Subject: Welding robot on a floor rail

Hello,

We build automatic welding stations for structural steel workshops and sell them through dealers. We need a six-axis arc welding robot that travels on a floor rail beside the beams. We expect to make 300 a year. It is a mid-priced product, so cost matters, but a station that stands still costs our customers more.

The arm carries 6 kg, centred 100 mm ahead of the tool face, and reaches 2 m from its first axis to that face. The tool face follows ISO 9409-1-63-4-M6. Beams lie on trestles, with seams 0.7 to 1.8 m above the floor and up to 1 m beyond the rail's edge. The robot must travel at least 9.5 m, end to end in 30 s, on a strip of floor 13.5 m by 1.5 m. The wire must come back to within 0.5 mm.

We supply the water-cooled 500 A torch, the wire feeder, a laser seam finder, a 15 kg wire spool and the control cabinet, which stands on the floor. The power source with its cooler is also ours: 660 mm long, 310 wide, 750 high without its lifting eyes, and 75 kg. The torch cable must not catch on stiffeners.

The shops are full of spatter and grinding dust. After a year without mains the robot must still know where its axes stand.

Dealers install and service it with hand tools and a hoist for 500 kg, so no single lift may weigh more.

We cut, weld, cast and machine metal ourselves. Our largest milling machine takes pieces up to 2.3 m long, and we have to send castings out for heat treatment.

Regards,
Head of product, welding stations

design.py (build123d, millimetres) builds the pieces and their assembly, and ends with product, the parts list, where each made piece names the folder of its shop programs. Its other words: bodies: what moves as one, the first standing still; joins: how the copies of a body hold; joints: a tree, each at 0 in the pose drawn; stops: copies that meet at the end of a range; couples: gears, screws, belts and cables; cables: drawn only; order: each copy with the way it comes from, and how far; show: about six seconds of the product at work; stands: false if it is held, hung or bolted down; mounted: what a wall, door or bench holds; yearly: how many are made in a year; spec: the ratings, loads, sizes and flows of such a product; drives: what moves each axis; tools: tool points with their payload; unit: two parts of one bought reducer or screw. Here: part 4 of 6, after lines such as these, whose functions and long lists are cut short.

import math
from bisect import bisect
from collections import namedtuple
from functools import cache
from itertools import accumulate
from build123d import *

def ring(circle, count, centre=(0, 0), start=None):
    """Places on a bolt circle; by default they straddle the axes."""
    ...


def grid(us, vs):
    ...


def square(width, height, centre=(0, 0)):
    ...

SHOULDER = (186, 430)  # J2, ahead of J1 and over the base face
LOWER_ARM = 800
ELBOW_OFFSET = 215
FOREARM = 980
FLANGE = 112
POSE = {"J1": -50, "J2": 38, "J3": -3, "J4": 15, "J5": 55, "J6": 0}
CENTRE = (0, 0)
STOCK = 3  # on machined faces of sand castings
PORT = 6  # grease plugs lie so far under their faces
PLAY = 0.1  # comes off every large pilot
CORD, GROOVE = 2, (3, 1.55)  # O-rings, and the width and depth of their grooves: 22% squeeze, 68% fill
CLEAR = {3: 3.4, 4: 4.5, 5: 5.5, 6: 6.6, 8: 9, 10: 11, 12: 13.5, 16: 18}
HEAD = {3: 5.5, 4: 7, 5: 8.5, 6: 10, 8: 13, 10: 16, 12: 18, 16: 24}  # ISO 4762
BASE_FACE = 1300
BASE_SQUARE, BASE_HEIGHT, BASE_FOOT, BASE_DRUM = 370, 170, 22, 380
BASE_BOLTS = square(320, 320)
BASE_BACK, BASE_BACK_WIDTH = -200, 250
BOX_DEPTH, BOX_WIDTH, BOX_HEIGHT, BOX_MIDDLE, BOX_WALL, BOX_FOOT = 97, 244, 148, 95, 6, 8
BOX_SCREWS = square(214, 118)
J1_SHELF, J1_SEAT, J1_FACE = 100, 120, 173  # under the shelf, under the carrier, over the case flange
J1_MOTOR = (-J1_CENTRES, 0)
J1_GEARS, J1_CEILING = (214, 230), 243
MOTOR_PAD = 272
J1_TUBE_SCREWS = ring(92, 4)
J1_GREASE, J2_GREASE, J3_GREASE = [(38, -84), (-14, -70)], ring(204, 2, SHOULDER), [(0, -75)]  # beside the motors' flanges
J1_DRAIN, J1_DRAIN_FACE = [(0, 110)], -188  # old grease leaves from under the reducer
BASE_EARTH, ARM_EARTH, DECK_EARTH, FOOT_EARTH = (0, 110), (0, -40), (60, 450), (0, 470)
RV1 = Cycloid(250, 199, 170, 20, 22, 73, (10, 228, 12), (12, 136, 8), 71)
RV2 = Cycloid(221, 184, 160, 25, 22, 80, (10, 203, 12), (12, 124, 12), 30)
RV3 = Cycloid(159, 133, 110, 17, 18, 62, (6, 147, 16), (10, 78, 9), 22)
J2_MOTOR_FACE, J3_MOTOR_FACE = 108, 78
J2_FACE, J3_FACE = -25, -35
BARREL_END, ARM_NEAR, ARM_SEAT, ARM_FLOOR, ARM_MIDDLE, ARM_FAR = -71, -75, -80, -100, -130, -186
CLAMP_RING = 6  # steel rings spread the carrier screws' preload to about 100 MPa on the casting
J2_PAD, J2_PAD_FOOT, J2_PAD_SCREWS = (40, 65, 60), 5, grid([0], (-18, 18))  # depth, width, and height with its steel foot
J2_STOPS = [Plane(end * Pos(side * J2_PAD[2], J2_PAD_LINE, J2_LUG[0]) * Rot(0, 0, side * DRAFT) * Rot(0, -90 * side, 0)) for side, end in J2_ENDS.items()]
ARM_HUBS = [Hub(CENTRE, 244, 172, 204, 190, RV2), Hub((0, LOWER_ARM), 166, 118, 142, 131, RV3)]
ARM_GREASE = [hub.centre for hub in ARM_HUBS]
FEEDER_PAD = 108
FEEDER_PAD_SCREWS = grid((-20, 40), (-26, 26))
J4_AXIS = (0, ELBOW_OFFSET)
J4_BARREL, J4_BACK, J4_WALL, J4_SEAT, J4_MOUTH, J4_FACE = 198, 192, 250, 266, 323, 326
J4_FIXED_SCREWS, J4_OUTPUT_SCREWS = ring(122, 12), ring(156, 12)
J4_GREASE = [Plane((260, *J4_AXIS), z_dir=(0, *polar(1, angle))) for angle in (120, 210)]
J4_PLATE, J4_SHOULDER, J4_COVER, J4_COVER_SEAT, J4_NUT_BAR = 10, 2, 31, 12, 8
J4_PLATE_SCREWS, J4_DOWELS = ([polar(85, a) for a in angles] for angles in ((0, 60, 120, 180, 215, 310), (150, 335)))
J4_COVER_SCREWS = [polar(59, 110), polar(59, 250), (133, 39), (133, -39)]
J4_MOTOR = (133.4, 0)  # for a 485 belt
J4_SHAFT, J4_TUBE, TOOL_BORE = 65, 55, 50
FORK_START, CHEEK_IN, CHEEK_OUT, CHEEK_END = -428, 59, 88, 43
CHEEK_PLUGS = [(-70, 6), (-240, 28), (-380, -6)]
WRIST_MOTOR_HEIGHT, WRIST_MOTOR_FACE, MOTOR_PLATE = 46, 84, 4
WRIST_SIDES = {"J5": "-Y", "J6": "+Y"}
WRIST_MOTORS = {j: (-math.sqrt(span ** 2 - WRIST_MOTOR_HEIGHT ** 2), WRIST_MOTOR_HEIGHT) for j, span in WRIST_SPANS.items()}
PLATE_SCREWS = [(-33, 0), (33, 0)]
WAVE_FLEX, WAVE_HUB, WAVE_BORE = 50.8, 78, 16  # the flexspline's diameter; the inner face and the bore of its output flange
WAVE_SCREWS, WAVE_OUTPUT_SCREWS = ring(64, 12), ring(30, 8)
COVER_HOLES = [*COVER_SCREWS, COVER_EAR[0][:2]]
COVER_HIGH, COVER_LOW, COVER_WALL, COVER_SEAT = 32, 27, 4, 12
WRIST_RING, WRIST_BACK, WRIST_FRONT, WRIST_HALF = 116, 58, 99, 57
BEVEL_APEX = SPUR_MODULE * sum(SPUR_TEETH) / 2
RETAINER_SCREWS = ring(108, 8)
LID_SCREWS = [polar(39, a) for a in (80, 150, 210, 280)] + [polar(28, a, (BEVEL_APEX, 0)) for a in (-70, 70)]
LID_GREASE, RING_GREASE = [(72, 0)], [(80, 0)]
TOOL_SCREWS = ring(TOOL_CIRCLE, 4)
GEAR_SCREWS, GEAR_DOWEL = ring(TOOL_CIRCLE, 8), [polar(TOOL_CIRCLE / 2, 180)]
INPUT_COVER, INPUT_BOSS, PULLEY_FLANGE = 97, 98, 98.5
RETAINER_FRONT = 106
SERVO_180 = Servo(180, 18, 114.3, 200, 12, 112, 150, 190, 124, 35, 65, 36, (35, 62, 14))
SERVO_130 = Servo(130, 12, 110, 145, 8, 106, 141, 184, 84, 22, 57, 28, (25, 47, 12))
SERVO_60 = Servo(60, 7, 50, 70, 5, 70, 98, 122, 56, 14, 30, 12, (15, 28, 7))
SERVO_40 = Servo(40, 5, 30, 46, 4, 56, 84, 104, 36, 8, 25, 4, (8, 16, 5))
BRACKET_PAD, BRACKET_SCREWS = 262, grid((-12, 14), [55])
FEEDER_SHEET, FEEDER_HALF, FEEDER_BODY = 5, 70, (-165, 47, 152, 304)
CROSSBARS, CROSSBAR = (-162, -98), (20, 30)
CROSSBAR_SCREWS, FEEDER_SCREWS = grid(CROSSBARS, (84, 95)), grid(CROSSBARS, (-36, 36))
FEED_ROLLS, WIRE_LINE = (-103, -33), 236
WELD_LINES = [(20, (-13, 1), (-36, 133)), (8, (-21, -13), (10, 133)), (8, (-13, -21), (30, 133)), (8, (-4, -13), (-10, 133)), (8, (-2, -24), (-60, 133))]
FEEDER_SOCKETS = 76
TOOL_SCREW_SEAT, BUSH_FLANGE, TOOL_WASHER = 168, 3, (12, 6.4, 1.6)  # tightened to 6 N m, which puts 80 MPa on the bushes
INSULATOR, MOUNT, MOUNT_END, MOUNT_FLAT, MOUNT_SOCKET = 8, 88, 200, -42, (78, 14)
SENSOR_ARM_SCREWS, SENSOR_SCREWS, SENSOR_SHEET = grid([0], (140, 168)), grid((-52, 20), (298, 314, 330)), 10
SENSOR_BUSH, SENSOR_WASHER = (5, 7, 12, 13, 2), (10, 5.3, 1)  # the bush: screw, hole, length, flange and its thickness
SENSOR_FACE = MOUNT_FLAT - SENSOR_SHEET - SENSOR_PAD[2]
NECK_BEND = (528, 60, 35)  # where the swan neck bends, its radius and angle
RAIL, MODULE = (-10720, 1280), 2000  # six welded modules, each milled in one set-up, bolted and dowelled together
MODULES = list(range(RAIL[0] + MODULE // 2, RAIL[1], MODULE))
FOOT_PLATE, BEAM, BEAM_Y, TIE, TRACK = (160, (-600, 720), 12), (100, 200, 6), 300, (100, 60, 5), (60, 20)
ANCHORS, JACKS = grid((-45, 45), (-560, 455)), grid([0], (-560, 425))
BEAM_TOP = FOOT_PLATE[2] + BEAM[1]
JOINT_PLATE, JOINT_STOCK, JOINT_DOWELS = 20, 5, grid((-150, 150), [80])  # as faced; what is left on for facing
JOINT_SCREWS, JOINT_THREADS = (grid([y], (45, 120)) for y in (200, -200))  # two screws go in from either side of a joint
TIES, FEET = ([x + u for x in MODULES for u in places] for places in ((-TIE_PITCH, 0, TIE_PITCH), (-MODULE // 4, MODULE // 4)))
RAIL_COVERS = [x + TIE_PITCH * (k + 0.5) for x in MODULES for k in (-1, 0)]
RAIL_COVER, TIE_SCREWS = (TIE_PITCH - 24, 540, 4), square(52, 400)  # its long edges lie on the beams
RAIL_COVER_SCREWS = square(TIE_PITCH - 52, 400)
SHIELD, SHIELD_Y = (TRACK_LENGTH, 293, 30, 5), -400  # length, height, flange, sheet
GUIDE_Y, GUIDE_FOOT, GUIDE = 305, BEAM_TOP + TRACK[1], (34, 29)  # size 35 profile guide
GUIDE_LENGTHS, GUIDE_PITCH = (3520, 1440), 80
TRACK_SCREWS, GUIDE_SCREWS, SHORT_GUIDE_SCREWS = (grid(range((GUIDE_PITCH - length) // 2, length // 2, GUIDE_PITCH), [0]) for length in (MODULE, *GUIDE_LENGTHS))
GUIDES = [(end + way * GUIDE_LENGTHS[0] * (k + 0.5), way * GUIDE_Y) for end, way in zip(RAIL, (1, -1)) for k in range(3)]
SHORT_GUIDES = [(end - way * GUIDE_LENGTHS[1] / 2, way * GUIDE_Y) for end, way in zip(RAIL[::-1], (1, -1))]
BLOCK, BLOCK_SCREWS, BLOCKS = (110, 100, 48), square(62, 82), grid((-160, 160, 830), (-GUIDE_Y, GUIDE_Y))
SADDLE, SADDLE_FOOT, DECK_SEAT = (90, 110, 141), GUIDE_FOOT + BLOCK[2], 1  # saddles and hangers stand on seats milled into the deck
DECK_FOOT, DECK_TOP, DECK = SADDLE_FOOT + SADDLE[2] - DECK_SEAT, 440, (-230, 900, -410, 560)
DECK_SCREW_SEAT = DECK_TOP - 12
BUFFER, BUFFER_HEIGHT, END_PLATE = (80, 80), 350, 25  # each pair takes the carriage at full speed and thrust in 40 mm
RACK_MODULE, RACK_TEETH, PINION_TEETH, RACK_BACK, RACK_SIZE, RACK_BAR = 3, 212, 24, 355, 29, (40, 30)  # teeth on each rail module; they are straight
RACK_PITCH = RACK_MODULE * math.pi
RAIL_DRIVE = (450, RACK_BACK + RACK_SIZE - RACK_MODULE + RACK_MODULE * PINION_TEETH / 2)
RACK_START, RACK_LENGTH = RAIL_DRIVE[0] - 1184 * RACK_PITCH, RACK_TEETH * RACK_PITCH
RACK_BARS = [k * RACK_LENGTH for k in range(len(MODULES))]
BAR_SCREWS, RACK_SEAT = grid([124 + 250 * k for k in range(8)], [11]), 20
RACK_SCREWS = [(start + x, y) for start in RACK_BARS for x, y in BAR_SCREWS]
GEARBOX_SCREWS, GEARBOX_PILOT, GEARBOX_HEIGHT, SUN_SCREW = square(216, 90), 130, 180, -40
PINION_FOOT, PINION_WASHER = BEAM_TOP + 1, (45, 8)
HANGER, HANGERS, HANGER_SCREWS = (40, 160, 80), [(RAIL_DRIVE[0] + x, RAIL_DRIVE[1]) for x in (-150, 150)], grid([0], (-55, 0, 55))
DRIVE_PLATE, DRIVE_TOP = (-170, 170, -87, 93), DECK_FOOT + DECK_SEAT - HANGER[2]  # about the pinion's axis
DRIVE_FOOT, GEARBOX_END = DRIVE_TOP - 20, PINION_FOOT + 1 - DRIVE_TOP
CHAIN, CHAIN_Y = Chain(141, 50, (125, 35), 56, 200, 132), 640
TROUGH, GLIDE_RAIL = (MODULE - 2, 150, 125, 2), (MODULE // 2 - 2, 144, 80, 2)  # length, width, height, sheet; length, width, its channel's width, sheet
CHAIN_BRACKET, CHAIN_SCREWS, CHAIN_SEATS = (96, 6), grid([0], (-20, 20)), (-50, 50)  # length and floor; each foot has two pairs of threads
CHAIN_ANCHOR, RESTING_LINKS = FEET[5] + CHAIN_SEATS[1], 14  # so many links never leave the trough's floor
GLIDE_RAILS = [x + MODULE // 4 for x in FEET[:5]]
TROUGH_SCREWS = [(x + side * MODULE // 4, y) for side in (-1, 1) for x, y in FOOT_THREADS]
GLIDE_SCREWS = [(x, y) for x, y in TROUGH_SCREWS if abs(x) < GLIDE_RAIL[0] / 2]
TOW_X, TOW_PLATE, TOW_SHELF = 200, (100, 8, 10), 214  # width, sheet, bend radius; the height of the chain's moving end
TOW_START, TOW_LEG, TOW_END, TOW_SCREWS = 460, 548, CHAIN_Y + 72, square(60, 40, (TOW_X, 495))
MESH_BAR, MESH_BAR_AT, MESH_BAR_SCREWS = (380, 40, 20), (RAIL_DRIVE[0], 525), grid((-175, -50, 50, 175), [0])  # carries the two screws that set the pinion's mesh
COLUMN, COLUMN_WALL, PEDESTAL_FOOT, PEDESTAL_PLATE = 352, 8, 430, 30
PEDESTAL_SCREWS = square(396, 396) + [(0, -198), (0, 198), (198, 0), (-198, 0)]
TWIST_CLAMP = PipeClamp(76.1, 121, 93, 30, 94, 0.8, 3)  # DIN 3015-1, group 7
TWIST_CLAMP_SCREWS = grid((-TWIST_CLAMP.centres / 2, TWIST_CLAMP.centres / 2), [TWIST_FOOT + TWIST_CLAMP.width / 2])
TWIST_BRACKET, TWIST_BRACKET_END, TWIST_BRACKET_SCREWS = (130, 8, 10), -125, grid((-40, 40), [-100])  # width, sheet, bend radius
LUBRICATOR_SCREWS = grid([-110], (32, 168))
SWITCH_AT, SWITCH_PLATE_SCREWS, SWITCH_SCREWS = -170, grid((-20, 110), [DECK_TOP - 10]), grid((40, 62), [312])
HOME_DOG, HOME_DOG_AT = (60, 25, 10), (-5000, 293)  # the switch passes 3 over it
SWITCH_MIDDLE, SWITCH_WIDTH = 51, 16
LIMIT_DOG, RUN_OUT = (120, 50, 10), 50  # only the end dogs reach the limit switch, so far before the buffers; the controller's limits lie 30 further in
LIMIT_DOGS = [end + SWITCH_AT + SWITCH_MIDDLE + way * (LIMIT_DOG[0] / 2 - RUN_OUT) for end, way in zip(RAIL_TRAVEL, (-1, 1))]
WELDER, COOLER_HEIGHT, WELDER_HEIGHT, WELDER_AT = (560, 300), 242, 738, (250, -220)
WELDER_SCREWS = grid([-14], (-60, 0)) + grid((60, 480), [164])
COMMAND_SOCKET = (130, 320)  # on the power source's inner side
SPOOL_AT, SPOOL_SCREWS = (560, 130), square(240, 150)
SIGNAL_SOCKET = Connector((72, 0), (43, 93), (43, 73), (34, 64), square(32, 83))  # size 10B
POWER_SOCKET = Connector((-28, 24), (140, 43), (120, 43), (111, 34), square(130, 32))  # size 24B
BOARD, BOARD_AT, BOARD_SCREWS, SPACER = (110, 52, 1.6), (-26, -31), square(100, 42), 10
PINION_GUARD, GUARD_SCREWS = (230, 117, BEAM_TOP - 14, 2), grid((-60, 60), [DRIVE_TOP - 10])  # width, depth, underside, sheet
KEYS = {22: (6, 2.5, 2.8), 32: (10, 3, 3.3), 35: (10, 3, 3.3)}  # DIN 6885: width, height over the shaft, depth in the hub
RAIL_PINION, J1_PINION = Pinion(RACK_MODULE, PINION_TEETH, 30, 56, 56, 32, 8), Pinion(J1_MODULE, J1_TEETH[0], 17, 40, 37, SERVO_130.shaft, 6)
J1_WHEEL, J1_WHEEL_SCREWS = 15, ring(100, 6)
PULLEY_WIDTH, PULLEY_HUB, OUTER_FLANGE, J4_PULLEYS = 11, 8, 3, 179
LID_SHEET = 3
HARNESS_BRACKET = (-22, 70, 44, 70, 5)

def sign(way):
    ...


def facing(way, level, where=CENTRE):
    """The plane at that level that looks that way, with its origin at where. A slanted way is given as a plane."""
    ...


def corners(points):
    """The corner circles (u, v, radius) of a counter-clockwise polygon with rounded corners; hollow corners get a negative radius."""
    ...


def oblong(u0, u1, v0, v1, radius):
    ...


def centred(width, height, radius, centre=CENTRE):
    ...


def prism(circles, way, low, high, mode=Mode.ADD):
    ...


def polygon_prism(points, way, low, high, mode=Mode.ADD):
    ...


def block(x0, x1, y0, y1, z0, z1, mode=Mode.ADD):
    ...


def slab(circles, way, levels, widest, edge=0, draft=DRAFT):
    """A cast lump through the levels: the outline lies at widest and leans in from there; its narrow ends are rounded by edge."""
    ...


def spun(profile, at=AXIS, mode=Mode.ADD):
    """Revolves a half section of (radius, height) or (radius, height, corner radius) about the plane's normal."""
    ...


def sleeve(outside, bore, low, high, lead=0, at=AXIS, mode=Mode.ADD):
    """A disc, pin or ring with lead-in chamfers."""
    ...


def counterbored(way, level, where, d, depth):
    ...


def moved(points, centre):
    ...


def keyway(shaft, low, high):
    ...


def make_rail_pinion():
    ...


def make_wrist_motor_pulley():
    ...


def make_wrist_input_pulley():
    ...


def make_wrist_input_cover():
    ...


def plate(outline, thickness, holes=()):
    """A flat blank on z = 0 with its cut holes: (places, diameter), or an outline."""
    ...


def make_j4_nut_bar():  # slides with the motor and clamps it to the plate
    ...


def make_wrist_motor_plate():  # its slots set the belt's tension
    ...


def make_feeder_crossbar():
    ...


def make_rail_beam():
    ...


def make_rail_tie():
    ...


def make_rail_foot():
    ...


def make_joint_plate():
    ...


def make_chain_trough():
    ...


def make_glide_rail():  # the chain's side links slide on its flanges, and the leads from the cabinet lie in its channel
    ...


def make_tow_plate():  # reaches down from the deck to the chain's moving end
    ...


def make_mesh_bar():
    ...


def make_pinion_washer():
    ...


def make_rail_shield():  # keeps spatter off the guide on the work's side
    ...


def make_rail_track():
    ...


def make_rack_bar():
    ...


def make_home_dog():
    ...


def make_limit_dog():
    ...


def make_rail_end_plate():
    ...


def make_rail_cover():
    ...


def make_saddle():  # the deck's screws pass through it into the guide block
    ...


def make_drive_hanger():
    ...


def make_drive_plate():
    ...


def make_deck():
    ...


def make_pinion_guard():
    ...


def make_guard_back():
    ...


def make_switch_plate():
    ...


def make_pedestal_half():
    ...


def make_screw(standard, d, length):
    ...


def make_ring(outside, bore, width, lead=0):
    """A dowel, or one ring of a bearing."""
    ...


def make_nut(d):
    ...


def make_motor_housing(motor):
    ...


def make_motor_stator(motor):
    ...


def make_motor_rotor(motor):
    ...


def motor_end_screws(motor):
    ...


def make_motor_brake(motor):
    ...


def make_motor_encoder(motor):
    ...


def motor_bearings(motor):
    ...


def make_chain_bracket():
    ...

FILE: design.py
def make_energy_chain():  # only its resting links; the others stand among the cables
    length, section_at = RESTING_LINKS * CHAIN.pitch, (0, CHAIN.height / 2)
    with BuildPart() as part:
        prism(centred(CHAIN.width, CHAIN.height, 1, section_at), "+X", 0, length)
        prism(centred(*CHAIN.inside, 1, section_at), "+X", 0, length, Mode.SUBTRACT)
        with Locations(*[(k * CHAIN.pitch, *section_at) for k in range(RESTING_LINKS + 1)]):
            Box(CHAIN.pitch - 20, CHAIN.inside[0], CHAIN.height, mode=Mode.SUBTRACT)
    return part.part


@cache
def make_spacer():
    with BuildPart() as part:
        with BuildSketch():
            RegularPolygon(2.75, 6, major_radius=False)
        extrude(amount=SPACER)
        sleeve(3, 0, -5, 0)
        counterbored("+Z", SPACER, [CENTRE], 3, 7)
    return part.part


def make_socket(size):
    with BuildPart() as part:  # bulkhead housing with its hood and the pegs of its latch
        prism(centred(*size.flange, 4), "+Z", 0, 4)
        add(slab(centred(*size.hood, 6), "+Z", (4, 40), 4, edge=3))
        prism(centred(*size.insert, 5), "+Z", -16, 0)
        for side in (-1, 1):
            sleeve(7, 0, -24, 24, 0.5, facing("+X" if size.hood[0] < size.hood[1] else "+Y", 0, (side * (max(size.hood) / 2 - 12), 30)))
        counterbored("+Z", 4, size.screws, CLEAR[4], 4)
    return part.part


def make_feeder_base():
    with BuildPart() as part:
        foot = FEEDER_PAD + FEEDER_SHEET
        prism(corners([(-172, foot, 2), (66, foot, 2), (54, FEEDER_BODY[2], 2), (-170, FEEDER_BODY[2], 2)]), "+Y", -FEEDER_HALF, FEEDER_HALF)
        prism(oblong(-70, 48, -52, 52, 8), "+Z", foot, foot + 30, Mode.SUBTRACT)
        counterbored("-Z", foot, FEEDER_SCREWS, 6, 16)
        for size, _, place in WELD_LINES:
            sleeve(size + 6, 0, FEEDER_SOCKETS - 22, FEEDER_SOCKETS, 1, facing("+X", 0, place))
    return part.part


FEEDER_WINDOW = oblong(-134, -4, 202, 272, 8)


def make_feeder_case():
    with BuildPart() as part:
        x0, x1, z0, z1 = FEEDER_BODY
        block(x0, x1, -FEEDER_HALF, FEEDER_HALF, z0, z1)
        fillet([e for e in part.edges() if e.center().Z > z0], 6)
        block(x0 + 3, x1 - 3, 3 - FEEDER_HALF, FEEDER_HALF - 3, z0, z1 - 3, Mode.SUBTRACT)
        prism(FEEDER_WINDOW, "+Y", 60, 80, Mode.SUBTRACT)
        for x in (-130, -10):  # the door's hinges
            sleeve(8, 0, x, x + 24, at=facing("+X", 0, (52, z1 + 2)))
        sleeve(12, 0, FEEDER_HALF - 2, FEEDER_HALF + 4, 1, facing("+Y", 0, (-68, 192)))  # its latch
    return part.part


def make_feeder_pane():
    with BuildPart() as part:
        prism(FEEDER_WINDOW, "+Y", FEEDER_HALF - 3, FEEDER_HALF)
    return part.part


def make_feeder_drive():
    with BuildPart() as part:  # gear motor, roll plate and two pairs of rolls
        block(-150, 30, 28, 40, FEEDER_BODY[2], 292)
        sleeve(76, 0, -62, 28, 3, facing("+Y", 0, (-68, 205)))
        for x in FEED_ROLLS:
            spun([(0, 40), (27, 40), (27, 58), (20, 58), (20, 55), (10, 55), (9, 65), (0, 65)], facing("+Y", 0, (x, WIRE_LINE - 8)))
            sleeve(30, 0, 40, 58, 1, facing("+Y", 0, (x, WIRE_LINE + 35)))
    return part.part


def make_feeder_outlet():
    with BuildPart() as part:
        spun([(0, 0), (21, 0), (21, 8), (15, 8), (15, 24), (18, 24), (18, 42), (0, 42)], facing("+X", FEEDER_BODY[1], (0, WIRE_LINE - 8)))
    return part.part


def make_wire_straightener():
    with BuildPart() as part:
        back = FEEDER_BODY[0]
        polygon_prism([(back, 272), (back - 6, 272), (back - 6, 222), (-264, 222), (-264, 272), (-270, 272), (-270, 216), (back, 216)], "+Y", -18, 18)
        block(-258, -212, -10, 0, 222, 276)
        for place in ((-248, 238), (-222, 238), (-235, 258)):
            sleeve(20, 0, 0, 12, 1, facing("+Y", 0, place))
        spun([(0, 276), (3, 276), (3, 294), (9, 294), (9, 304), (0, 304)], facing("+Z", 0, (-235, -5)))
        sleeve(16, 0, -296, -269, 1, facing("+X", 0, (0, 248)))
    return part.part


def make_collision_sensor():
    with BuildPart() as part:
        socket, depth = MOUNT_SOCKET
        spun([(15, MOUNT_END - depth + 0.5), ((socket - PLAY) / 2, MOUNT_END - depth + 0.5), ((socket - PLAY) / 2, MOUNT_END), (41, MOUNT_END), (41, 232, 2), (37, 236), (37, 262),
              (35, 264), (37, 266), (37, 290, 4), (0, 290), (0, 220), (15, 220)])
        for way in ("+Y", "-Y", "+X"):
            counterbored(way, sign(way) * socket / 2, [(0, MOUNT_END - depth / 2)], 4, 11)
    return part.part


def make_torch_nut():
    with BuildPart() as part:
        spun([(0, 290), (32, 290), (32, 312, 3), (22, 325, 3), (0, 325)])
        counterbored("+Z", 325, ring(67, 16), 6, 31)
    return part.part


def neck_end(past=0):
    """The torch's axis, so far past the swan neck's bend."""
    start, radius, angle = NECK_BEND
    return Pos(0, radius, start) * Rot(-angle, 0, 0) * Pos(0, -radius, past)


def make_torch_neck():
    with BuildPart() as part:
        start, radius, angle = NECK_BEND
        spun([(0, 325), (15, 325), (15, 345), (12.5, 349), (12.5, start), (0, start)])
        revolve(part.faces().sort_by(Axis.Z)[-1], Axis((0, radius, start), (-1, 0, 0)), angle)
    return part.part


def make_gas_nozzle():
    with BuildPart() as part:  # with the contact tip
        spun([(0, 0), (14.5, 0), (14.5, 44), (11, 66), (9, 66), (11, 40), (4, 40), (3, 67), (0.6, 67), (0.6, 78), (0, 78)])
    return part.part


def make_seam_finder():
    with BuildPart() as part:
        block(SENSOR_FACE - 56, SENSOR_FACE, -86, 56, 278, 378)
        fillet(part.edges(), 7)
        counterbored("+X", SENSOR_FACE, SENSOR_SCREWS, 5, 11)
        counterbored("+Z", 378, grid([SENSOR_FACE - 28], (-56, 26)), 30, 4)  # laser and camera windows
        sleeve(16, 0, 262, 279, 1, facing("+Z", 0, (SENSOR_FACE - 28, -58)))
    return part.part


def make_guide(length, holes):
    with BuildPart() as part:
        w, h = GUIDE[0] / 2, GUIDE[1]
        side = [(w, 0), (w, 10), (w - 4, 14), (w - 4, 19), (w, 23), (w, h - 2), (w - 2, h)]
        polygon_prism(side + [(-y, z) for y, z in side[::-1]], "+X", PLAY - length / 2, length / 2 - PLAY)
        counterbored("+Z", h, holes, 14, 12)
        counterbored("+Z", h, holes, CLEAR[8], h)
    return part.part


@cache
def make_guide_block():
    with BuildPart() as part:
        w, (length, width, height) = GUIDE[0] / 2 + 0.04, BLOCK
        side = [(width / 2, height), (width / 2, 30), (35, 26), (35, 7.5), (w, 7.5), (w, 10.1), (w - 4, 14.1), (w - 4, 18.96), (w, 22.96), (w, GUIDE[1] + 0.04)]
        polygon_prism(side + [(-y, z) for y, z in side[::-1]], "+X", -length / 2, length / 2)
        counterbored("+Z", height, BLOCK_SCREWS, 10, 16)
    return part.part


def make_rack():
    with BuildPart() as part:  # a gap's middle lies at x = 0
        root, lean = RACK_SIZE - 2.25 * RACK_MODULE, RACK_MODULE * math.tan(math.radians(20))
        tooth = [(-RACK_PITCH / 4 - 1.25 * lean, root), (lean - RACK_PITCH / 4, RACK_SIZE), (RACK_PITCH / 4 - lean, RACK_SIZE), (RACK_PITCH / 4 + 1.25 * lean, root)]
        teeth = [((k + 0.5) * RACK_PITCH + x, y) for k in range(RACK_TEETH * len(MODULES)) for x, y in tooth]
        end = RACK_LENGTH * len(MODULES)
        polygon_prism([(0, 0), (0, root), *teeth, (end, root), (end, 0)], "+Z", 0, RACK_SIZE)
        counterbored("+Z", RACK_SIZE, RACK_SCREWS, 15, RACK_SIZE - RACK_SEAT)
        counterbored("+Z", RACK_SEAT, RACK_SCREWS, CLEAR[8], RACK_SEAT)
    return part.part


@cache
def make_buffer(size, stud):
    with BuildPart() as part:
        spun([(0, -stud - 2), (stud / 2, -stud - 2), (stud / 2, 0), (size[0] / 2, 0), (size[0] / 2, size[1], size[0] / 8), (0, size[1])])
    return part.part


@cache
def make_j2_buffer():
    depth, width, height = J2_PAD
    with BuildPart() as part:
        prism(centred(depth, width, 4), "+Z", J2_PAD_FOOT, height)
        fillet(part.edges().group_by(Axis.Z)[-1], 2)
        counterbored("+Z", height, J2_PAD_SCREWS, HEAD[6] + 1, height)
    return part.part


@cache
def make_j2_buffer_foot():
    with BuildPart() as part:
        plate(centred(*J2_PAD[:2], 4), J2_PAD_FOOT, [(J2_PAD_SCREWS, CLEAR[6])])
    return part.part


def make_gearbox_housing():
    with BuildPart() as part:
        prism(centred(246, 140, 12), "+Z", 0, 16)
        sleeve(GEARBOX_PILOT - PLAY, 0, -40, GEARBOX_HEIGHT - 20, 1)
        prism(centred(180, 180, 24), "+Z", GEARBOX_HEIGHT - 24, GEARBOX_HEIGHT)
        spun([(0, -40), (20.03, -40), (20.03, 30), (SERVO_180.pilot / 2, 30), (SERVO_180.pilot / 2, GEARBOX_HEIGHT), (0, GEARBOX_HEIGHT)], mode=Mode.SUBTRACT)
        counterbored("+Z", 16, GEARBOX_SCREWS, CLEAR[10], 16)
        counterbored("+Z", GEARBOX_HEIGHT, ring(SERVO_180.circle, 4), 12, 24)
        counterbored("-X", -66, [(0, GEARBOX_HEIGHT + SUN_SCREW)], 14, 12)  # for the key
    return part.part


def make_gearbox_output():
    with BuildPart() as part:
        end, bore = GEARBOX_END, RAIL_PINION.bore
        shoulder, (width, height, _) = end + RAIL_PINION.length - 1, KEYS[bore]
        spun([(0, end), (bore / 2 - 1, end), (bore / 2 - 0.01, end + 1), (bore / 2 - 0.01, shoulder), (20, shoulder), (20, 30.05), (56, 30.05), (56, 90), (9, 90), (9, 55), (0, 55)])
        block(0, bore / 2 + height, 0.01 - width / 2, width / 2 - 0.01, end + 3, shoulder - 3)
        counterbored("-Z", end, [CENTRE], 10, 22)
    return part.part


def make_gearbox_sun():
    with BuildPart() as part:  # with the hub for the motor's shaft
        reach, shaft = SERVO_180.reach, SERVO_180.shaft
        spun([(0, -122), (8.5, -122), (8.5, -reach - 12), (30, -reach - 12), (30, -10), (shaft / 2, -10), (shaft / 2, -reach), (0, -reach)])
        keyway(shaft, -reach, -10)
        counterbored("-X", -30, [(0, SUN_SCREW)], 8, 14)
    return part.part


def make_switch():
    with BuildPart() as part:
        prism(centred(36, 26, 3, (SWITCH_MIDDLE, 309)), "+Z", 0, SWITCH_WIDTH)
        counterbored("+Z", SWITCH_WIDTH, SWITCH_SCREWS, CLEAR[4], SWITCH_WIDTH)
    return part.part


def make_lubricator():
    with BuildPart() as part:
        wall, y = -COLUMN / 2, LUBRICATOR_SCREWS[0][0]
        prism(oblong(y - 45, y + 45, 20, 180, 6), "+X", wall - 4, wall)
        prism(oblong(wall - 96, wall - 2, y - 45, y + 45, 8), "+Z", 44, 100)
        sleeve(80, 0, 99, 156, 4, facing("+Z", 0, (wall - 52, y)))
        counterbored("-X", wall - 4, LUBRICATOR_SCREWS, CLEAR[6], 4)
    return part.part


def make_spool_box():
    with BuildPart() as part:
        prism(centred(270, 180, 10), "+Z", 0, 5)
        polygon_prism([(-100, 5), (100, 5), (60, 120), (-60, 120)], "+Y", -55, 55)
        spun([(0, -62), (165, -62, 14), (165, 62, 14), (0, 62)], facing("+Y", 0, (0, 185)))
        counterbored("+Z", 5, SPOOL_SCREWS, CLEAR[8], 5)
    return part.part


def case_screw_heads(half, places):
    """Pan heads on both sides of the welder."""
    for way in ("+Y", "-Y"):
        for place in places:
            spun([(0, half - 2), (5, half - 2), (5, half + 2.5, 2), (0, half + 2.5)], facing(way, 0, place))


def make_cooler():
    length, half = WELDER[0], WELDER[1] / 2
    with BuildPart() as part:
        prism(oblong(0, length, -half, half, 8), "+Z", 0, COOLER_HEIGHT - 26)
        with Locations(*[(x, y, 18 + 13 * k) for x in (172, 270) for y in (-half, half) for k in range(13)]):
            Box(66, 8, 6, mode=Mode.SUBTRACT)  # louvres
        for place in WELDER_SCREWS:
            prism(centred(40, 40, 4, place), "+Z", 0, 5)
        counterbored("+Z", 5, WELDER_SCREWS, CLEAR[8], 5)
    return part.part


def make_cooler_lid():
    with BuildPart() as part:
        add(slab(oblong(0, WELDER[0], -WELDER[1] / 2 - 2, WELDER[1] / 2 + 2, 12), "+Z", (COOLER_HEIGHT - 26, COOLER_HEIGHT), COOLER_HEIGHT - 26, edge=8))
        case_screw_heads(WELDER[1] / 2 + 2, [(305, COOLER_HEIGHT - 16)])
    return part.part


def front_frame(outline, grip, window):
    """A moulded front: two cheeks with a handle each, joined above and below."""
    half = WELDER[1] / 2 + 3
    with BuildPart() as part:
        polygon_prism(outline, "+Y", -half, half)
        prism(grip, "+Y", -half, half, Mode.SUBTRACT)
        prism(oblong(24 - half, half - 24, *window, 14), "+X", 0, 2 * WELDER[0], Mode.SUBTRACT)
    return part.part


def make_cooler_front():
    x, top = WELDER[0], COOLER_HEIGHT
    return front_frame([(x, 2), (x + 50, 2), (x + 78, 30), (x + 78, top - 30), (x + 50, top - 2), (x, top - 2)], oblong(x + 22, x + 58, 34, top - 34, 12), (22, top - 24))


def make_source_front():
    x, low, top = WELDER[0], COOLER_HEIGHT + 8, WELDER_HEIGHT
    return front_frame([(x, low), (x + 56, low), (x + 84, low + 26), (x + 84, 520), (x + 34, 560), (x - 22, top), (x - 56, top), (x, 548)],
                       oblong(x + 24, x + 64, low + 34, 506, 12), (low + 22, top - 22))


def make_power_source():
    x, half, top = WELDER[0], WELDER[1] / 2, WELDER_HEIGHT
    with BuildPart() as part:
        polygon_prism([(0, COOLER_HEIGHT + 8), (x, COOLER_HEIGHT + 8), (x, 548), (x - 42, top - 47.5), (0, top - 47.5)], "+Y", -half, half)
        with Locations(*[(u, v, COOLER_HEIGHT + 4) for u, v in square(x - 140, 2 * half - 60, (x / 2, 0))]):
            Cylinder(18, 8)
        for y in (-70, 70):  # weld terminals, and the knobs of the sloping panel
            sleeve(40, 0, x - 1, x + 26, 2, facing("+X", 0, (y, 330)))
            sleeve(34, 0, -4, 18, 2, Plane((x - 21, y, 620), z_dir=(190, 0, 56)))
        sleeve(24, 0, x - 1, x + 26, 2, facing("+X", 0, (0, 330)))  # the feeder's socket
        sleeve(28, 0, half - 1, half + 20, 2, facing("+Y", 0, COMMAND_SOCKET))
        case_screw_heads(half, grid((120, 520), [COOLER_HEIGHT + 16]))
        for side in (-1, 1):  # rear corner guards
            prism(oblong(-14, 10, 430, 553, 6), "+Y", *sorted((side * (half - 22), side * (half + 2))))
        with Locations(*[(x, 0, 390 + 16 * k) for k in range(8)]):
            Box(8, 200, 8, mode=Mode.SUBTRACT)
    return part.part


def make_panel_cover():
    with BuildPart() as part:  # over the sloping panel's knobs
        add(slab(centred(124, 230, 10), "+Z", (0, 24), 0, edge=4))
        add(slab(centred(120, 226, 8), "+Z", (0, 22), 0, edge=2), mode=Mode.SUBTRACT)
    return part.part


def make_source_lid():
    x, half, top = WELDER[0], WELDER[1] / 2 + 2, WELDER_HEIGHT
    with BuildPart() as part:
        polygon_prism([(-2, top - 47.5), (x - 42, top - 47.5), (x - 56, top), (-2, top)], "+Y", -half, half)
        chamfer(part.edges().filter_by(Axis.X).group_by(Axis.Z)[-1], 18)
        case_screw_heads(half, grid((35, 265, 495), [top - 37]))
        for y in (-72, 72):  # the panel cover's hinges
            sleeve(16, 0, y - 14, y + 14, 1, facing("+Y", 0, (x - 66, top + 5)))
    return part.part


@cache
def make_eye_bolt():
    with BuildPart() as part:
        sleeve(22, 0, 0, 8)
        with Locations(facing("+Y", 0, (0, 24))):
            Torus(16, 4)
    return part.part


# ======== Where the links stand, and the seats on them

SHOP = Rot(0, 0, -90)  # its x runs along the rail
BASE = SHOP * Pos(0, 0, BASE_FACE) * Rot(0, 0, -90)
TABLE = BASE * Rot(0, 0, POSE["J1"])
ARM = TABLE * Pos(SHOULDER[0], 0, SHOULDER[1]) * Rot(0, POSE["J2"], 0)
ELBOW = ARM * Pos(0, 0, LOWER_ARM) * Rot(0, POSE["J3"], 0)
FORE = ELBOW * Pos(FOREARM, 0, ELBOW_OFFSET) * Rot(POSE["J4"], 0, 0)
WRIST = FORE * Rot(0, POSE["J5"], 0)


def seat(link, way, level=0, where=CENTRE, turn=0):
    return link * facing(way, level, where).location * Rot(0, 0, turn)


def up(place, height):
    return place * Pos(0, 0, height)


TOOL = seat(WRIST, "+X", turn=POSE["J6"])
GEARBOX = seat(SHOP, "+Z", DRIVE_TOP, RAIL_DRIVE)
RAIL_MOTOR, RAIL_GEAR = up(GEARBOX, GEARBOX_HEIGHT), seat(SHOP, "+Z", PINION_FOOT, RAIL_DRIVE)

PEDESTAL, SOURCE, SPOOL = up(SHOP, DECK_TOP + PEDESTAL_PLATE), seat(SHOP, "+Z", DECK_TOP, WELDER_AT), seat(SHOP, "+Z", DECK_TOP, SPOOL_AT)
TWIST = seat(SHOP, "+Y", 0, (0, TWIST_CLAMP_SCREWS[0][1]))
SWITCH = seat(SHOP, "-Y", DECK[2], (SWITCH_AT, 0))
RACK, GUARD = SHOP * Pos(RACK_START, RACK_BACK, BEAM_TOP), SHOP * Pos(RAIL_DRIVE[0], RAIL_DRIVE[1] + DRIVE_PLATE[3], 0)
GUARD_BACK = seat(SHOP, "-Y", RAIL_DRIVE[1] + DRIVE_PLATE[2], (RAIL_DRIVE[0], 0))
BOX = seat(BASE, "-X", BASE_BACK, (0, BOX_MIDDLE))
BOARD_SEAT = seat(BOX, "-Z", BOX_DEPTH - BOX_WALL - SPACER, BOARD_AT)
J1_UNIT, J2_UNIT, J3_UNIT, J4_UNIT = up(TABLE, J1_FACE), seat(TABLE, "+Y", J2_FACE, SHOULDER), seat(ELBOW, "+Y", J3_FACE), seat(ELBOW, "+X", 0, J4_AXIS)
J4_OUT = seat(FORE, "+X", -FOREARM)
J1_SERVO, J2_SERVO = seat(TABLE, "+Z", MOTOR_PAD, J1_MOTOR), seat(TABLE, "+Y", J2_MOTOR_FACE, SHOULDER, 180)
J3_SERVO, J4_SERVO = seat(ELBOW, "+Y", J3_MOTOR_FACE), seat(J4_UNIT, "+Z", J4_BACK, J4_MOTOR, -90)
J1_GEAR = seat(TABLE, "+Z", J1_GEARS[0], J1_MOTOR)
J4_BIG, J4_SMALL = seat(J4_UNIT, "-Z", J4_PULLEYS), seat(J4_SERVO, "-Z", J4_PULLEYS - J4_BACK)
J4_PLATE_SEAT = up(J4_UNIT, J4_BACK - J4_PLATE)
CHEEKS = {j: seat(FORE, way) for j, way in WRIST_SIDES.items()}
OUTPUTS = {j: seat(WRIST, way) for j, way in WRIST_SIDES.items()}
PLATES = {j: seat(FORE, way, sign(way) * WRIST_MOTOR_FACE, WRIST_MOTORS[j], 180 * (j == "J5")) for j, way in WRIST_SIDES.items()}
SERVOS = {j: seat(place, "-Z") for j, place in PLATES.items()}
PULLEYS = {j: up(place, PULLEY_FLANGE - PULLEY_HUB - WRIST_MOTOR_FACE) for j, place in PLATES.items()}
IDLER = seat(WRIST, "+Y", 0, (BEVEL_APEX, 0))
LIDS = [seat(ARM, "-Y", ARM_FAR, hub.centre) for hub in ARM_HUBS]
J2_GEAR, J3_GEAR = 122, 114  # lengths of the input gears from the motor's face
BEAMS, TRACKS = grid(MODULES, (-BEAM_Y, BEAM_Y)), grid(MODULES, (-GUIDE_Y, GUIDE_Y))
MODULE_ENDS = [seat(SHOP * Pos(x, 0, 0) * Rot(0, 0, turn), "+X", MODULE / 2) for x in MODULES for turn in (180, 0)]
RAIL_ENDS = [MODULE_ENDS[k] * Rot(0, 180, 0) for k in (0, -1)]
TROUGH_FLOOR = SHOP * Pos(0, CHAIN_Y, FOOT_PLATE[2] + TROUGH[3])
CHAIN_ENDS = [TROUGH_FLOOR * Pos(CHAIN_ANCHOR, 0, 0), SHOP * Pos(TOW_X, CHAIN_Y, TOW_SHELF)]
J2_SEATS = [seat(TABLE, way) for way in J2_STOPS]

# Cap screws are class 12.9. At the reducers M6 is tightened to 14 N m, which is 14 kN, half of what strips its thread in the T6 castings; the bevel ring's M4 to 3 N m.
# Thread locker on all screws, sealant on the plugs and the wrist lid, and retaining compound on the fixed bearing seats are not drawn
Screws = namedtuple("Screws", "body d length seats where standard washer", defaults=([CENTRE], "ISO4762", 0))


def set_screw(body, d, length, hub, height, tip):
    return Screws(body, d, length, [seat(hub, "-X", -tip - length, (0, height))], standard="ISO4026")


def motor_screws(body, motor, length, *places):
    return Screws(body, motor.bolt, length, [up(place, motor.plate) for place in places], ring(motor.circle, 4))


def case_screws(body, rv, length, place):
    return Screws(body, rv.case_bolts[0], length, [seat(place, "-Z", -rv.thick)], ring(*rv.case_bolts[1:]))


def carrier_screws(body, rv, length, place):
    return Screws(body, rv.carrier_bolts[0], length, [place], ring(*rv.carrier_bolts[1:]))


def in_groove(link, way, level, centre=CENTRE):
    return up(seat(link, way, level, centre), CORD / 2 - GROOVE[1])


SCREWS = {
    "Joint screw": Screws("rail bed", 16, 40, [seat(end, "-Z", -JOINT_PLATE, p) for end in MODULE_ENDS[1:-1] for p in JOINT_SCREWS]),
    "End plate screw": Screws("rail bed", 16, 45, [seat(end, "-Z", -t, p) for k in (0, -1) for end, t in ((RAIL_ENDS[k], END_PLATE), (MODULE_ENDS[k], JOINT_PLATE))
                                                   for p in JOINT_SCREWS]),
    "Jack screw": Screws("rail bed", 12, 40, [SHOP * Pos(x, 0, 40) for x in FEET], JACKS, "ISO4026"),
    "Trough screw": Screws("rail bed", 8, 12, [TROUGH_FLOOR], [p for x in MODULES for p in moved(TROUGH_SCREWS, (x, 0)) if not FEET[0] < p[0] <= CHAIN_ANCHOR], "ISO7380"),
    "Glide rail screw": Screws("rail bed", 8, 12, [TROUGH_FLOOR * Pos(x, 0, GLIDE_RAIL[3]) for x in GLIDE_RAILS], GLIDE_SCREWS, "ISO7380"),
    "Chain anchor screw": Screws("rail bed", 8, 16, [up(CHAIN_ENDS[0], CHAIN_BRACKET[1])], CHAIN_SCREWS, "ISO7380"),
    "Chain tow screw": Screws("carriage", 8, 16, [up(CHAIN_ENDS[1], CHAIN_BRACKET[1])], CHAIN_SCREWS, "ISO7380"),
    "Guide screw": Screws("rail bed", 8, 30, [SHOP * Pos(x, y, GUIDE_FOOT + GUIDE[1] - 12) for x, y in TRACKS], TRACK_SCREWS),
    "Rack screw": Screws("rail bed", 8, 30, [up(RACK, RACK_SEAT)], RACK_SCREWS),
    "Rail earth screw": Screws("rail bed", 6, 12, [SHOP * Pos(x, 0, FOOT_PLATE[2]) for x in FEET[1::2]], [FOOT_EARTH], washer=1),
    "Deck earth screw": Screws("carriage", 6, 12, [up(SHOP, DECK_TOP)], [DECK_EARTH], washer=1),
    "Base earth screw": Screws("carriage", 6, 12, [seat(BASE, "-X", BASE_BACK, BASE_EARTH)], washer=1),
    "Arm earth screw": Screws("lower arm", 6, 12, [seat(ARM, "-Y", ARM_FLOOR, ARM_EARTH)], washer=1),
    "Rail cover screw": Screws("rail bed", 5, 10, [SHOP * Pos(x, 0, BEAM_TOP + RAIL_COVER[2]) for x in RAIL_COVERS], RAIL_COVER_SCREWS, "ISO7380"),
    "Tow plate screw": Screws("carriage", 8, 30, [up(SHOP, DECK_TOP)], TOW_SCREWS),
    "Mesh bar screw": Screws("carriage", 10, 35, [seat(SHOP, "+Z", DECK_TOP, MESH_BAR_AT)], MESH_BAR_SCREWS),
    "Mesh screw": Screws("carriage", 10, 45, [seat(SHOP, "+Y", y + HANGER[1] / 2 + 45, (x, DECK_FOOT - MESH_BAR[2] / 2)) for x, y in HANGERS], standard="ISO4026"),
    "Hanger screw": Screws("carriage", 10, 120, [SHOP * Pos(x, y, DECK_TOP) for x, y in HANGERS], HANGER_SCREWS, washer=2),
    "Deck screw": Screws("carriage", 10, 160, [SHOP * Pos(x, y, DECK_SCREW_SEAT) for x, y in BLOCKS], BLOCK_SCREWS),
    "Switch plate screw": Screws("carriage", 6, 12, [up(SWITCH, 4)], SWITCH_PLATE_SCREWS),
    "Switch screw": Screws("carriage", 4, 40, [up(SWITCH, 4 + 2 * SWITCH_WIDTH)], SWITCH_SCREWS),
    "Gearbox screw": Screws("carriage", 10, 35, [up(GEARBOX, 16)], GEARBOX_SCREWS),
    "Rail motor screw": motor_screws("carriage", SERVO_180, 35, RAIL_MOTOR),
    "Rail pinion set screw": set_screw("rail pinion", 8, 12, RAIL_GEAR, (RAIL_PINION.face + RAIL_PINION.length) / 2, RAIL_PINION.bore / 2 - 0.01),
    "Pinion end screw": Screws("rail pinion", 10, 25, [seat(RAIL_GEAR, "-Z", -PINION_WASHER[1])], standard="ISO10642"),
    "Sun set screw": set_screw("Rail rotor", 8, 12, RAIL_MOTOR, SUN_SCREW, SERVO_180.shaft / 2 - 0.01),
    "Guard screw": Screws("carriage", 6, 12, [seat(GUARD, "+Y", PINION_GUARD[3], p) for p in GUARD_SCREWS]),
    "Guard back screw": Screws("carriage", 6, 12, [up(GUARD_BACK, PINION_GUARD[3])], GUARD_SCREWS),
    "Pedestal screw": Screws("carriage", 12, 50, [PEDESTAL], PEDESTAL_SCREWS),
    "Twist bracket screw": Screws("carriage", 8, 20, [seat(SHOP, "-Z", DECK_TOP - TWIST_BRACKET[1], p) for p in TWIST_BRACKET_SCREWS]),
    "Twist clamp screw": Screws("carriage", 6, 110, [seat(SHOP, "+Y", TWIST_CLAMP.height / 2 + TWIST_CLAMP.plate, p) for p in TWIST_CLAMP_SCREWS]),
    "Lubricator screw": Screws("carriage", 6, 12, [seat(PEDESTAL, "-X", -COLUMN / 2 - 4, p) for p in LUBRICATOR_SCREWS]),
    "Cooler screw": Screws("carriage", 8, 20, [up(SOURCE, 5)], WELDER_SCREWS),
    "Spool box screw": Screws("carriage", 8, 20, [up(SPOOL, 5)], SPOOL_SCREWS),
    "Base screw": Screws("carriage", 16, 45, [up(BASE, BASE_FOOT)], BASE_BOLTS),
    "J1 drain plug": Screws("carriage", 16, 16, [seat(BASE, "-Y", J1_DRAIN_FACE + 1)], J1_DRAIN, "ISO4026"),
    "Box screw": Screws("carriage", 6, 20, [up(BOX, BOX_FOOT)], BOX_SCREWS),
    "Socket screw": Screws("carriage", 4, 12, [up(BOX, BOX_DEPTH + 4)], [p for size in (SIGNAL_SOCKET, POWER_SOCKET) for p in moved(size.screws, size.centre)]),
    "Board screw": Screws("carriage", 3, 6, [up(BOARD_SEAT, BOARD[2])], BOARD_SCREWS),
    "J1 carrier screw": carrier_screws("carriage", RV1, 40, seat(BASE, "-Z", J1_SHELF)),
    "J1 tube screw": Screws("carriage", 5, 16, [seat(BASE, "-Z", J1_SHELF - 6)], J1_TUBE_SCREWS),
    "J1 case screw": case_screws("turntable", RV1, 40, J1_UNIT),
    "J1 wheel screw": Screws("J1 input", 5, 25, [up(TABLE, J1_GEARS[0] + J1_WHEEL)], J1_WHEEL_SCREWS, "ISO10642"),
    "J1 pinion set screw": set_screw("J1 rotor", 6, 8, J1_GEAR, (J1_PINION.face + J1_PINION.length) / 2, J1_PINION.bore / 2 - 0.01),
    "J1 motor screw": motor_screws("turntable", SERVO_130, 25, J1_SERVO),
    "Harness bracket screw": Screws("turntable", 6, 14, [up(TABLE, BRACKET_PAD + HARNESS_BRACKET[4])], BRACKET_SCREWS),
    "J1 grease plug": Screws("turntable", 8, 8, [up(TABLE, 254)], J1_GREASE, "ISO4026"),
    "J2 grease plug": Screws("turntable", 8, 8, [seat(TABLE, "+Y", J2_MOTOR_FACE - PORT - 1, p) for p in J2_GREASE], standard="ISO4026"),
    "Arm grease plug": Screws("lower arm", 8, 8, [seat(ARM, "-Y", ARM_FLOOR - STOCK, p) for p in ARM_GREASE], standard="ISO4026"),
    "J2 case screw": case_screws("turntable", RV2, 40, J2_UNIT),
    "J2 carrier screw": carrier_screws("lower arm", RV2, 45, seat(ARM, "-Y", ARM_FLOOR - CLAMP_RING)),
    "J2 gear screw": Screws("J2 rotor", 8, 75, [seat(J2_SERVO, "-Z", -J2_GEAR)]),
    "J2 motor screw": motor_screws("turntable", SERVO_180, 35, J2_SERVO),
    "J2 buffer screw": Screws("turntable", 6, 16, [up(place, J2_PAD_FOOT) for place in J2_SEATS], J2_PAD_SCREWS),
    "Shoulder lid screw": Screws("lower arm", 4, 10, [up(LIDS[0], LID_SHEET)], ring(ARM_HUBS[0].screws, 6), "ISO7380"),
    "Elbow lid screw": Screws("lower arm", 4, 10, [up(LIDS[1], LID_SHEET)], ring(ARM_HUBS[1].screws, 6), "ISO7380"),
    "J3 case screw": case_screws("elbow", RV3, 35, J3_UNIT),
    "J3 carrier screw": carrier_screws("lower arm", RV3, 45, seat(ARM, "-Y", ARM_FLOOR - CLAMP_RING, ARM_HUBS[1].centre)),
    "J3 grease plug": Screws("elbow", 8, 8, [seat(ELBOW, "+Y", J3_MOTOR_FACE, p) for p in J3_GREASE], standard="ISO4026"),
    "J3 gear screw": Screws("J3 rotor", 8, 75, [seat(J3_SERVO, "-Z", -J3_GEAR)]),
    "J3 motor screw": motor_screws("elbow", SERVO_130, 25, J3_SERVO),
    "J4 fixed screw": Screws("elbow", 6, 35, [seat(J4_UNIT, "-Z", J4_WALL - CLAMP_RING)], J4_FIXED_SCREWS),
    "J4 grease plug": Screws("elbow", 8, 8, [seat(ELBOW, way, J4_BARREL / 2 - 3) for way in J4_GREASE], standard="ISO4026"),
    "J4 output screw": Screws("forearm", 6, 45, [seat(J4_OUT, "-Z", J4_FACE - 28)], J4_OUTPUT_SCREWS),
    "J4 plate screw": Screws("elbow", 5, 20, [seat(J4_PLATE_SEAT, "-Z", 0, p) for p in J4_PLATE_SCREWS]),
    "J4 motor screw": motor_screws("elbow", SERVO_60, 25, J4_SERVO),
    "J4 pulley set screw": set_screw("J4 input", 4, 8, J4_BIG, PULLEY_HUB / 2, J4_SHAFT / 2 - 0.5),
    "J4 motor set screw": set_screw("J4 rotor", 4, 6, J4_SMALL, PULLEY_HUB / 2, SERVO_60.shaft / 2 - 0.5),
    "J4 cover screw": Screws("elbow", 4, 20, [seat(J4_PLATE_SEAT, "-Z", -J4_COVER_SEAT, p) for p in J4_COVER_SCREWS]),
    "Feeder bracket screw": Screws("elbow", 8, 20, [up(ELBOW, FEEDER_PAD + FEEDER_SHEET)], FEEDER_PAD_SCREWS),
    "Left crossbar screw": Screws("elbow", 5, 14, [seat(ELBOW, "+Y", FEEDER_HALF, p) for p in CROSSBAR_SCREWS]),
    "Right crossbar screw": Screws("elbow", 5, 14, [seat(ELBOW, "-Y", -FEEDER_HALF, p) for p in CROSSBAR_SCREWS]),
    "Feeder screw": Screws("elbow", 6, 50, [seat(ELBOW, "-Z", FEEDER_PAD - CROSSBAR[1])], FEEDER_SCREWS),
    **{f"{j} motor screw": motor_screws("forearm", SERVO_40, 10, SERVOS[j]) for j in WRIST_SIDES},
    **{f"{j} plate screw": Screws("forearm", 4, 12, [up(PLATES[j], MOTOR_PLATE)], PLATE_SCREWS) for j in WRIST_SIDES},
    **{f"{j} motor set screw": set_screw(f"{j} rotor", 4, 6, PULLEYS[j], PULLEY_HUB / 2, SERVO_40.shaft / 2 - 0.5) for j in WRIST_SIDES},
    **{f"{j} housing screw": Screws("forearm", 3, 35, [up(CHEEKS[j], INPUT_COVER)], WAVE_SCREWS, "ISO10642") for j in WRIST_SIDES},
    **{f"{j} cover screw": Screws("forearm", 4, 20, [seat(FORE, way, sign(way) * (CHEEK_OUT + COVER_SEAT), p) for p in COVER_HOLES]) for j, way in WRIST_SIDES.items()},
    "Cheek plug": Screws("forearm", 8, 8, [seat(FORE, way, sign(way) * (CHEEK_IN + 8), p) for way in WRIST_SIDES.values() for p in CHEEK_PLUGS], standard="ISO4026"),
    "J5 output screw": Screws("wrist", 4, 35, [up(OUTPUTS["J5"], WAVE_HUB)], WAVE_OUTPUT_SCREWS),
    "J6 output screw": Screws("J6 drive", 4, 20, [up(OUTPUTS["J6"], WAVE_HUB)], WAVE_OUTPUT_SCREWS),
    "Wrist lid screw": Screws("wrist", 3, 12, [up(OUTPUTS["J6"], WRIST_HALF)], LID_SCREWS, "ISO10642"),
    "Wrist grease plug": Screws("wrist", 5, 5, [seat(WRIST, "+Y", WRIST_HALF, *LID_GREASE), seat(WRIST, "-Y", 3 - WRIST_RING / 2, *RING_GREASE)], standard="ISO4026"),
    "Retainer screw": Screws("wrist", 3, 12, [seat(WRIST, "+X", RETAINER_FRONT - 3.5)], RETAINER_SCREWS),
    "Bevel ring screw": Screws("flange", 4, 25, [up(TOOL, FLANGE - 8)], GEAR_SCREWS),
    "Tool screw": Screws("flange", 6, 70, [up(TOOL, TOOL_SCREW_SEAT)], TOOL_SCREWS, washer=BUSH_FLANGE + TOOL_WASHER[2]),
    "Torch screw": Screws("flange", 4, 12, [seat(TOOL, way, sign(way) * (MOUNT / 2 - 2), (0, MOUNT_END - MOUNT_SOCKET[1] / 2)) for way in ("+Y", "-Y", "+X")]),
    "Sensor arm screw": Screws("flange", 5, 20, [seat(TOOL, "-X", MOUNT_FLAT - SENSOR_SHEET, p) for p in SENSOR_ARM_SCREWS]),
    "Sensor screw": Screws("flange", 5, 25, [seat(TOOL, "+X", MOUNT_FLAT)], SENSOR_SCREWS, washer=SENSOR_BUSH[4] + SENSOR_WASHER[2]),
}


def screw_seats(name):
    return [place * Pos(u, v) for place in SCREWS[name].seats for u, v in SCREWS[name].where]


def screws(name):
    kind = SCREWS[name]
    return [up(place, kind.washer) * make_screw(kind.standard, kind.d, kind.length) for place in screw_seats(name)]


EARTH_SCREWS = [name for name in SCREWS if "earth" in name]


if __name__ == "__main__":
    beam, tie, foot, track, end_plate, rail_cover = make_rail_beam(), make_rail_tie(), make_rail_foot(), make_rail_track(), make_rail_end_plate(), make_rail_cover()
    rack_bar, saddle, pedestal_half, crossbar, nut_bar = make_rack_bar(), make_saddle(), make_pedestal_half(), make_feeder_crossbar(), make_j4_nut_bar()
    shield, hanger, joint_plate, trough, limit_dog = make_rail_shield(), make_drive_hanger(), make_joint_plate(), make_chain_trough(), make_limit_dog()
    guide, short_guide, glide_rail = make_guide(GUIDE_LENGTHS[0], GUIDE_SCREWS), make_guide(GUIDE_LENGTHS[1], SHORT_GUIDE_SCREWS), make_glide_rail()
    motor_plate, motor_pulley, input_cover, input_pulley = make_wrist_motor_plate(), make_wrist_motor_pulley(), make_wrist_input_cover(), make_wrist_input_pulley()
    assembly = Compound(children=[
        *[SHOP * Pos(x, 0, 0) * foot for x in FEET],  # Rail foot
        *[SHOP * Pos(x, y, BEAM_TOP - BEAM[1] / 2) * beam for x, y in BEAMS],  # Rail beam
        *[SHOP * Pos(x, 0, BEAM_TOP - TIE[1] / 2) * tie for x in TIES],  # Rail tie
        *[up(end, -JOINT_PLATE) * joint_plate for end in MODULE_ENDS],  # Joint plate
        *[seat(end, "+Z", -JOINT_PLATE, p) * make_ring(16, 0, 40, 1.6) for end in MODULE_ENDS[1:-1:2] for p in JOINT_DOWELS],  # Joint dowel
        *[SHOP * Pos(x + u, y, FOOT_PLATE[2]) * make_nut(12) for x in FEET for u, y in JACKS],  # Jack nut
        *[SHOP * Pos(x, y, BEAM_TOP) * Rot(0, 0, 180 * (y < 0)) * track for x, y in TRACKS],  # Rail track
        *[SHOP * Pos(x, CHAIN_Y, FOOT_PLATE[2]) * trough for x in MODULES],  # Chain trough
        *[end * make_chain_bracket() for end in CHAIN_ENDS],  # Chain bracket
        CHAIN_ENDS[0] * Pos(CHAIN_BRACKET[0] / 2, 0, 0) * make_energy_chain(),  # Energy chain-1
        *[TROUGH_FLOOR * Pos(x, 0, 0) * glide_rail for x in GLIDE_RAILS],  # Glide rail
        *[SHOP * Pos(x, SHIELD_Y, FOOT_PLATE[2]) * shield for x in MODULES],  # Rail shield
        *[up(end, -END_PLATE) * end_plate for end in RAIL_ENDS],  # Rail end plate
        *[SHOP * Pos(x, 0, BEAM_TOP) * rail_cover for x in RAIL_COVERS],  # Rail cover
        *[seat(SHOP, way, x, (y, BUFFER_HEIGHT)) * make_buffer(BUFFER, 12) for way, x in zip(("+X", "-X"), RAIL) for y in (-GUIDE_Y, GUIDE_Y)],  # Buffer
        *[RACK * Pos(x, 0, 0) * rack_bar for x in RACK_BARS],  # Rack bar
        RACK * make_rack(),  # Rack-1
        SHOP * Pos(HOME_DOG_AT[0], SHIELD_Y - HOME_DOG[1] / 2, HOME_DOG_AT[1] - HOME_DOG[2] / 2) * make_home_dog(),  # Home dog-1
        *[SHOP * Pos(x, SHIELD_Y - LIMIT_DOG[1] / 2, HOME_DOG_AT[1] - LIMIT_DOG[2] / 2) * limit_dog for x in LIMIT_DOGS],  # Limit dog
        *[place * make_ring(12, 6.4, 1) for name in EARTH_SCREWS for place in screw_seats(name)],  # Earth lug
        *[SHOP * Pos(x, y, GUIDE_FOOT) * guide for x, y in GUIDES],  # Guide
        *[SHOP * Pos(x, y, GUIDE_FOOT) * short_guide for x, y in SHORT_GUIDES],  # Short guide
        *[SHOP * Pos(x, y, GUIDE_FOOT) * make_guide_block() for x, y in BLOCKS],  # Guide block
        *[SHOP * Pos(x, y, SADDLE_FOOT) * saddle for x, y in BLOCKS],  # Saddle
        SHOP * Pos(0, 0, DECK_FOOT) * make_deck(),  # Deck-1
        SHOP * make_tow_plate(),  # Tow plate-1
        SHOP * Pos(*MESH_BAR_AT, DECK_FOOT - MESH_BAR[2] / 2) * make_mesh_bar(),  # Mesh bar-1
        *[SHOP * Pos(x, y, DRIVE_TOP + HANGER[2] / 2) * hanger for x, y in HANGERS],  # Drive hanger
        *[place * make_ring(20, 10.5, 2) for place in screw_seats("Hanger screw")],  # Hanger washer
        up(GEARBOX, DRIVE_FOOT - DRIVE_TOP) * make_drive_plate(),  # Drive plate-1
        GUARD_BACK * make_guard_back(),  # Guard back-1
        SWITCH * make_switch_plate(),  # Switch plate-1
        up(SWITCH, 4) * make_switch(),  # Home switch-1
        up(SWITCH, 4 + SWITCH_WIDTH) * make_switch(),  # Limit switch-1

        GEARBOX * make_gearbox_housing(),  # Gearbox housing-1
        GEARBOX * make_gearbox_output(),  # Gearbox output-1
        RAIL_MOTOR * make_gearbox_sun(),  # Gearbox sun-1
        RAIL_GEAR * make_rail_pinion(),  # Rail pinion-1
        seat(RAIL_GEAR, "-Z") * make_pinion_washer(),  # Pinion washer-1
        GUARD * make_pinion_guard(),  # Pinion guard-1
        RAIL_MOTOR * make_motor_housing(SERVO_180),  # Rail motor housing-1
        RAIL_MOTOR * make_motor_stator(SERVO_180),  # Rail motor stator-1
        RAIL_MOTOR * make_motor_rotor(SERVO_180),  # Rail motor rotor-1
        RAIL_MOTOR * make_motor_brake(SERVO_180),  # Rail motor brake-1
        RAIL_MOTOR * make_motor_encoder(SERVO_180),  # Rail motor encoder-1
        *[RAIL_MOTOR * race for race in motor_bearings(SERVO_180)],  # Rail motor bearing
        *[RAIL_MOTOR * screw for screw in motor_end_screws(SERVO_180)],  # Rail motor end screw
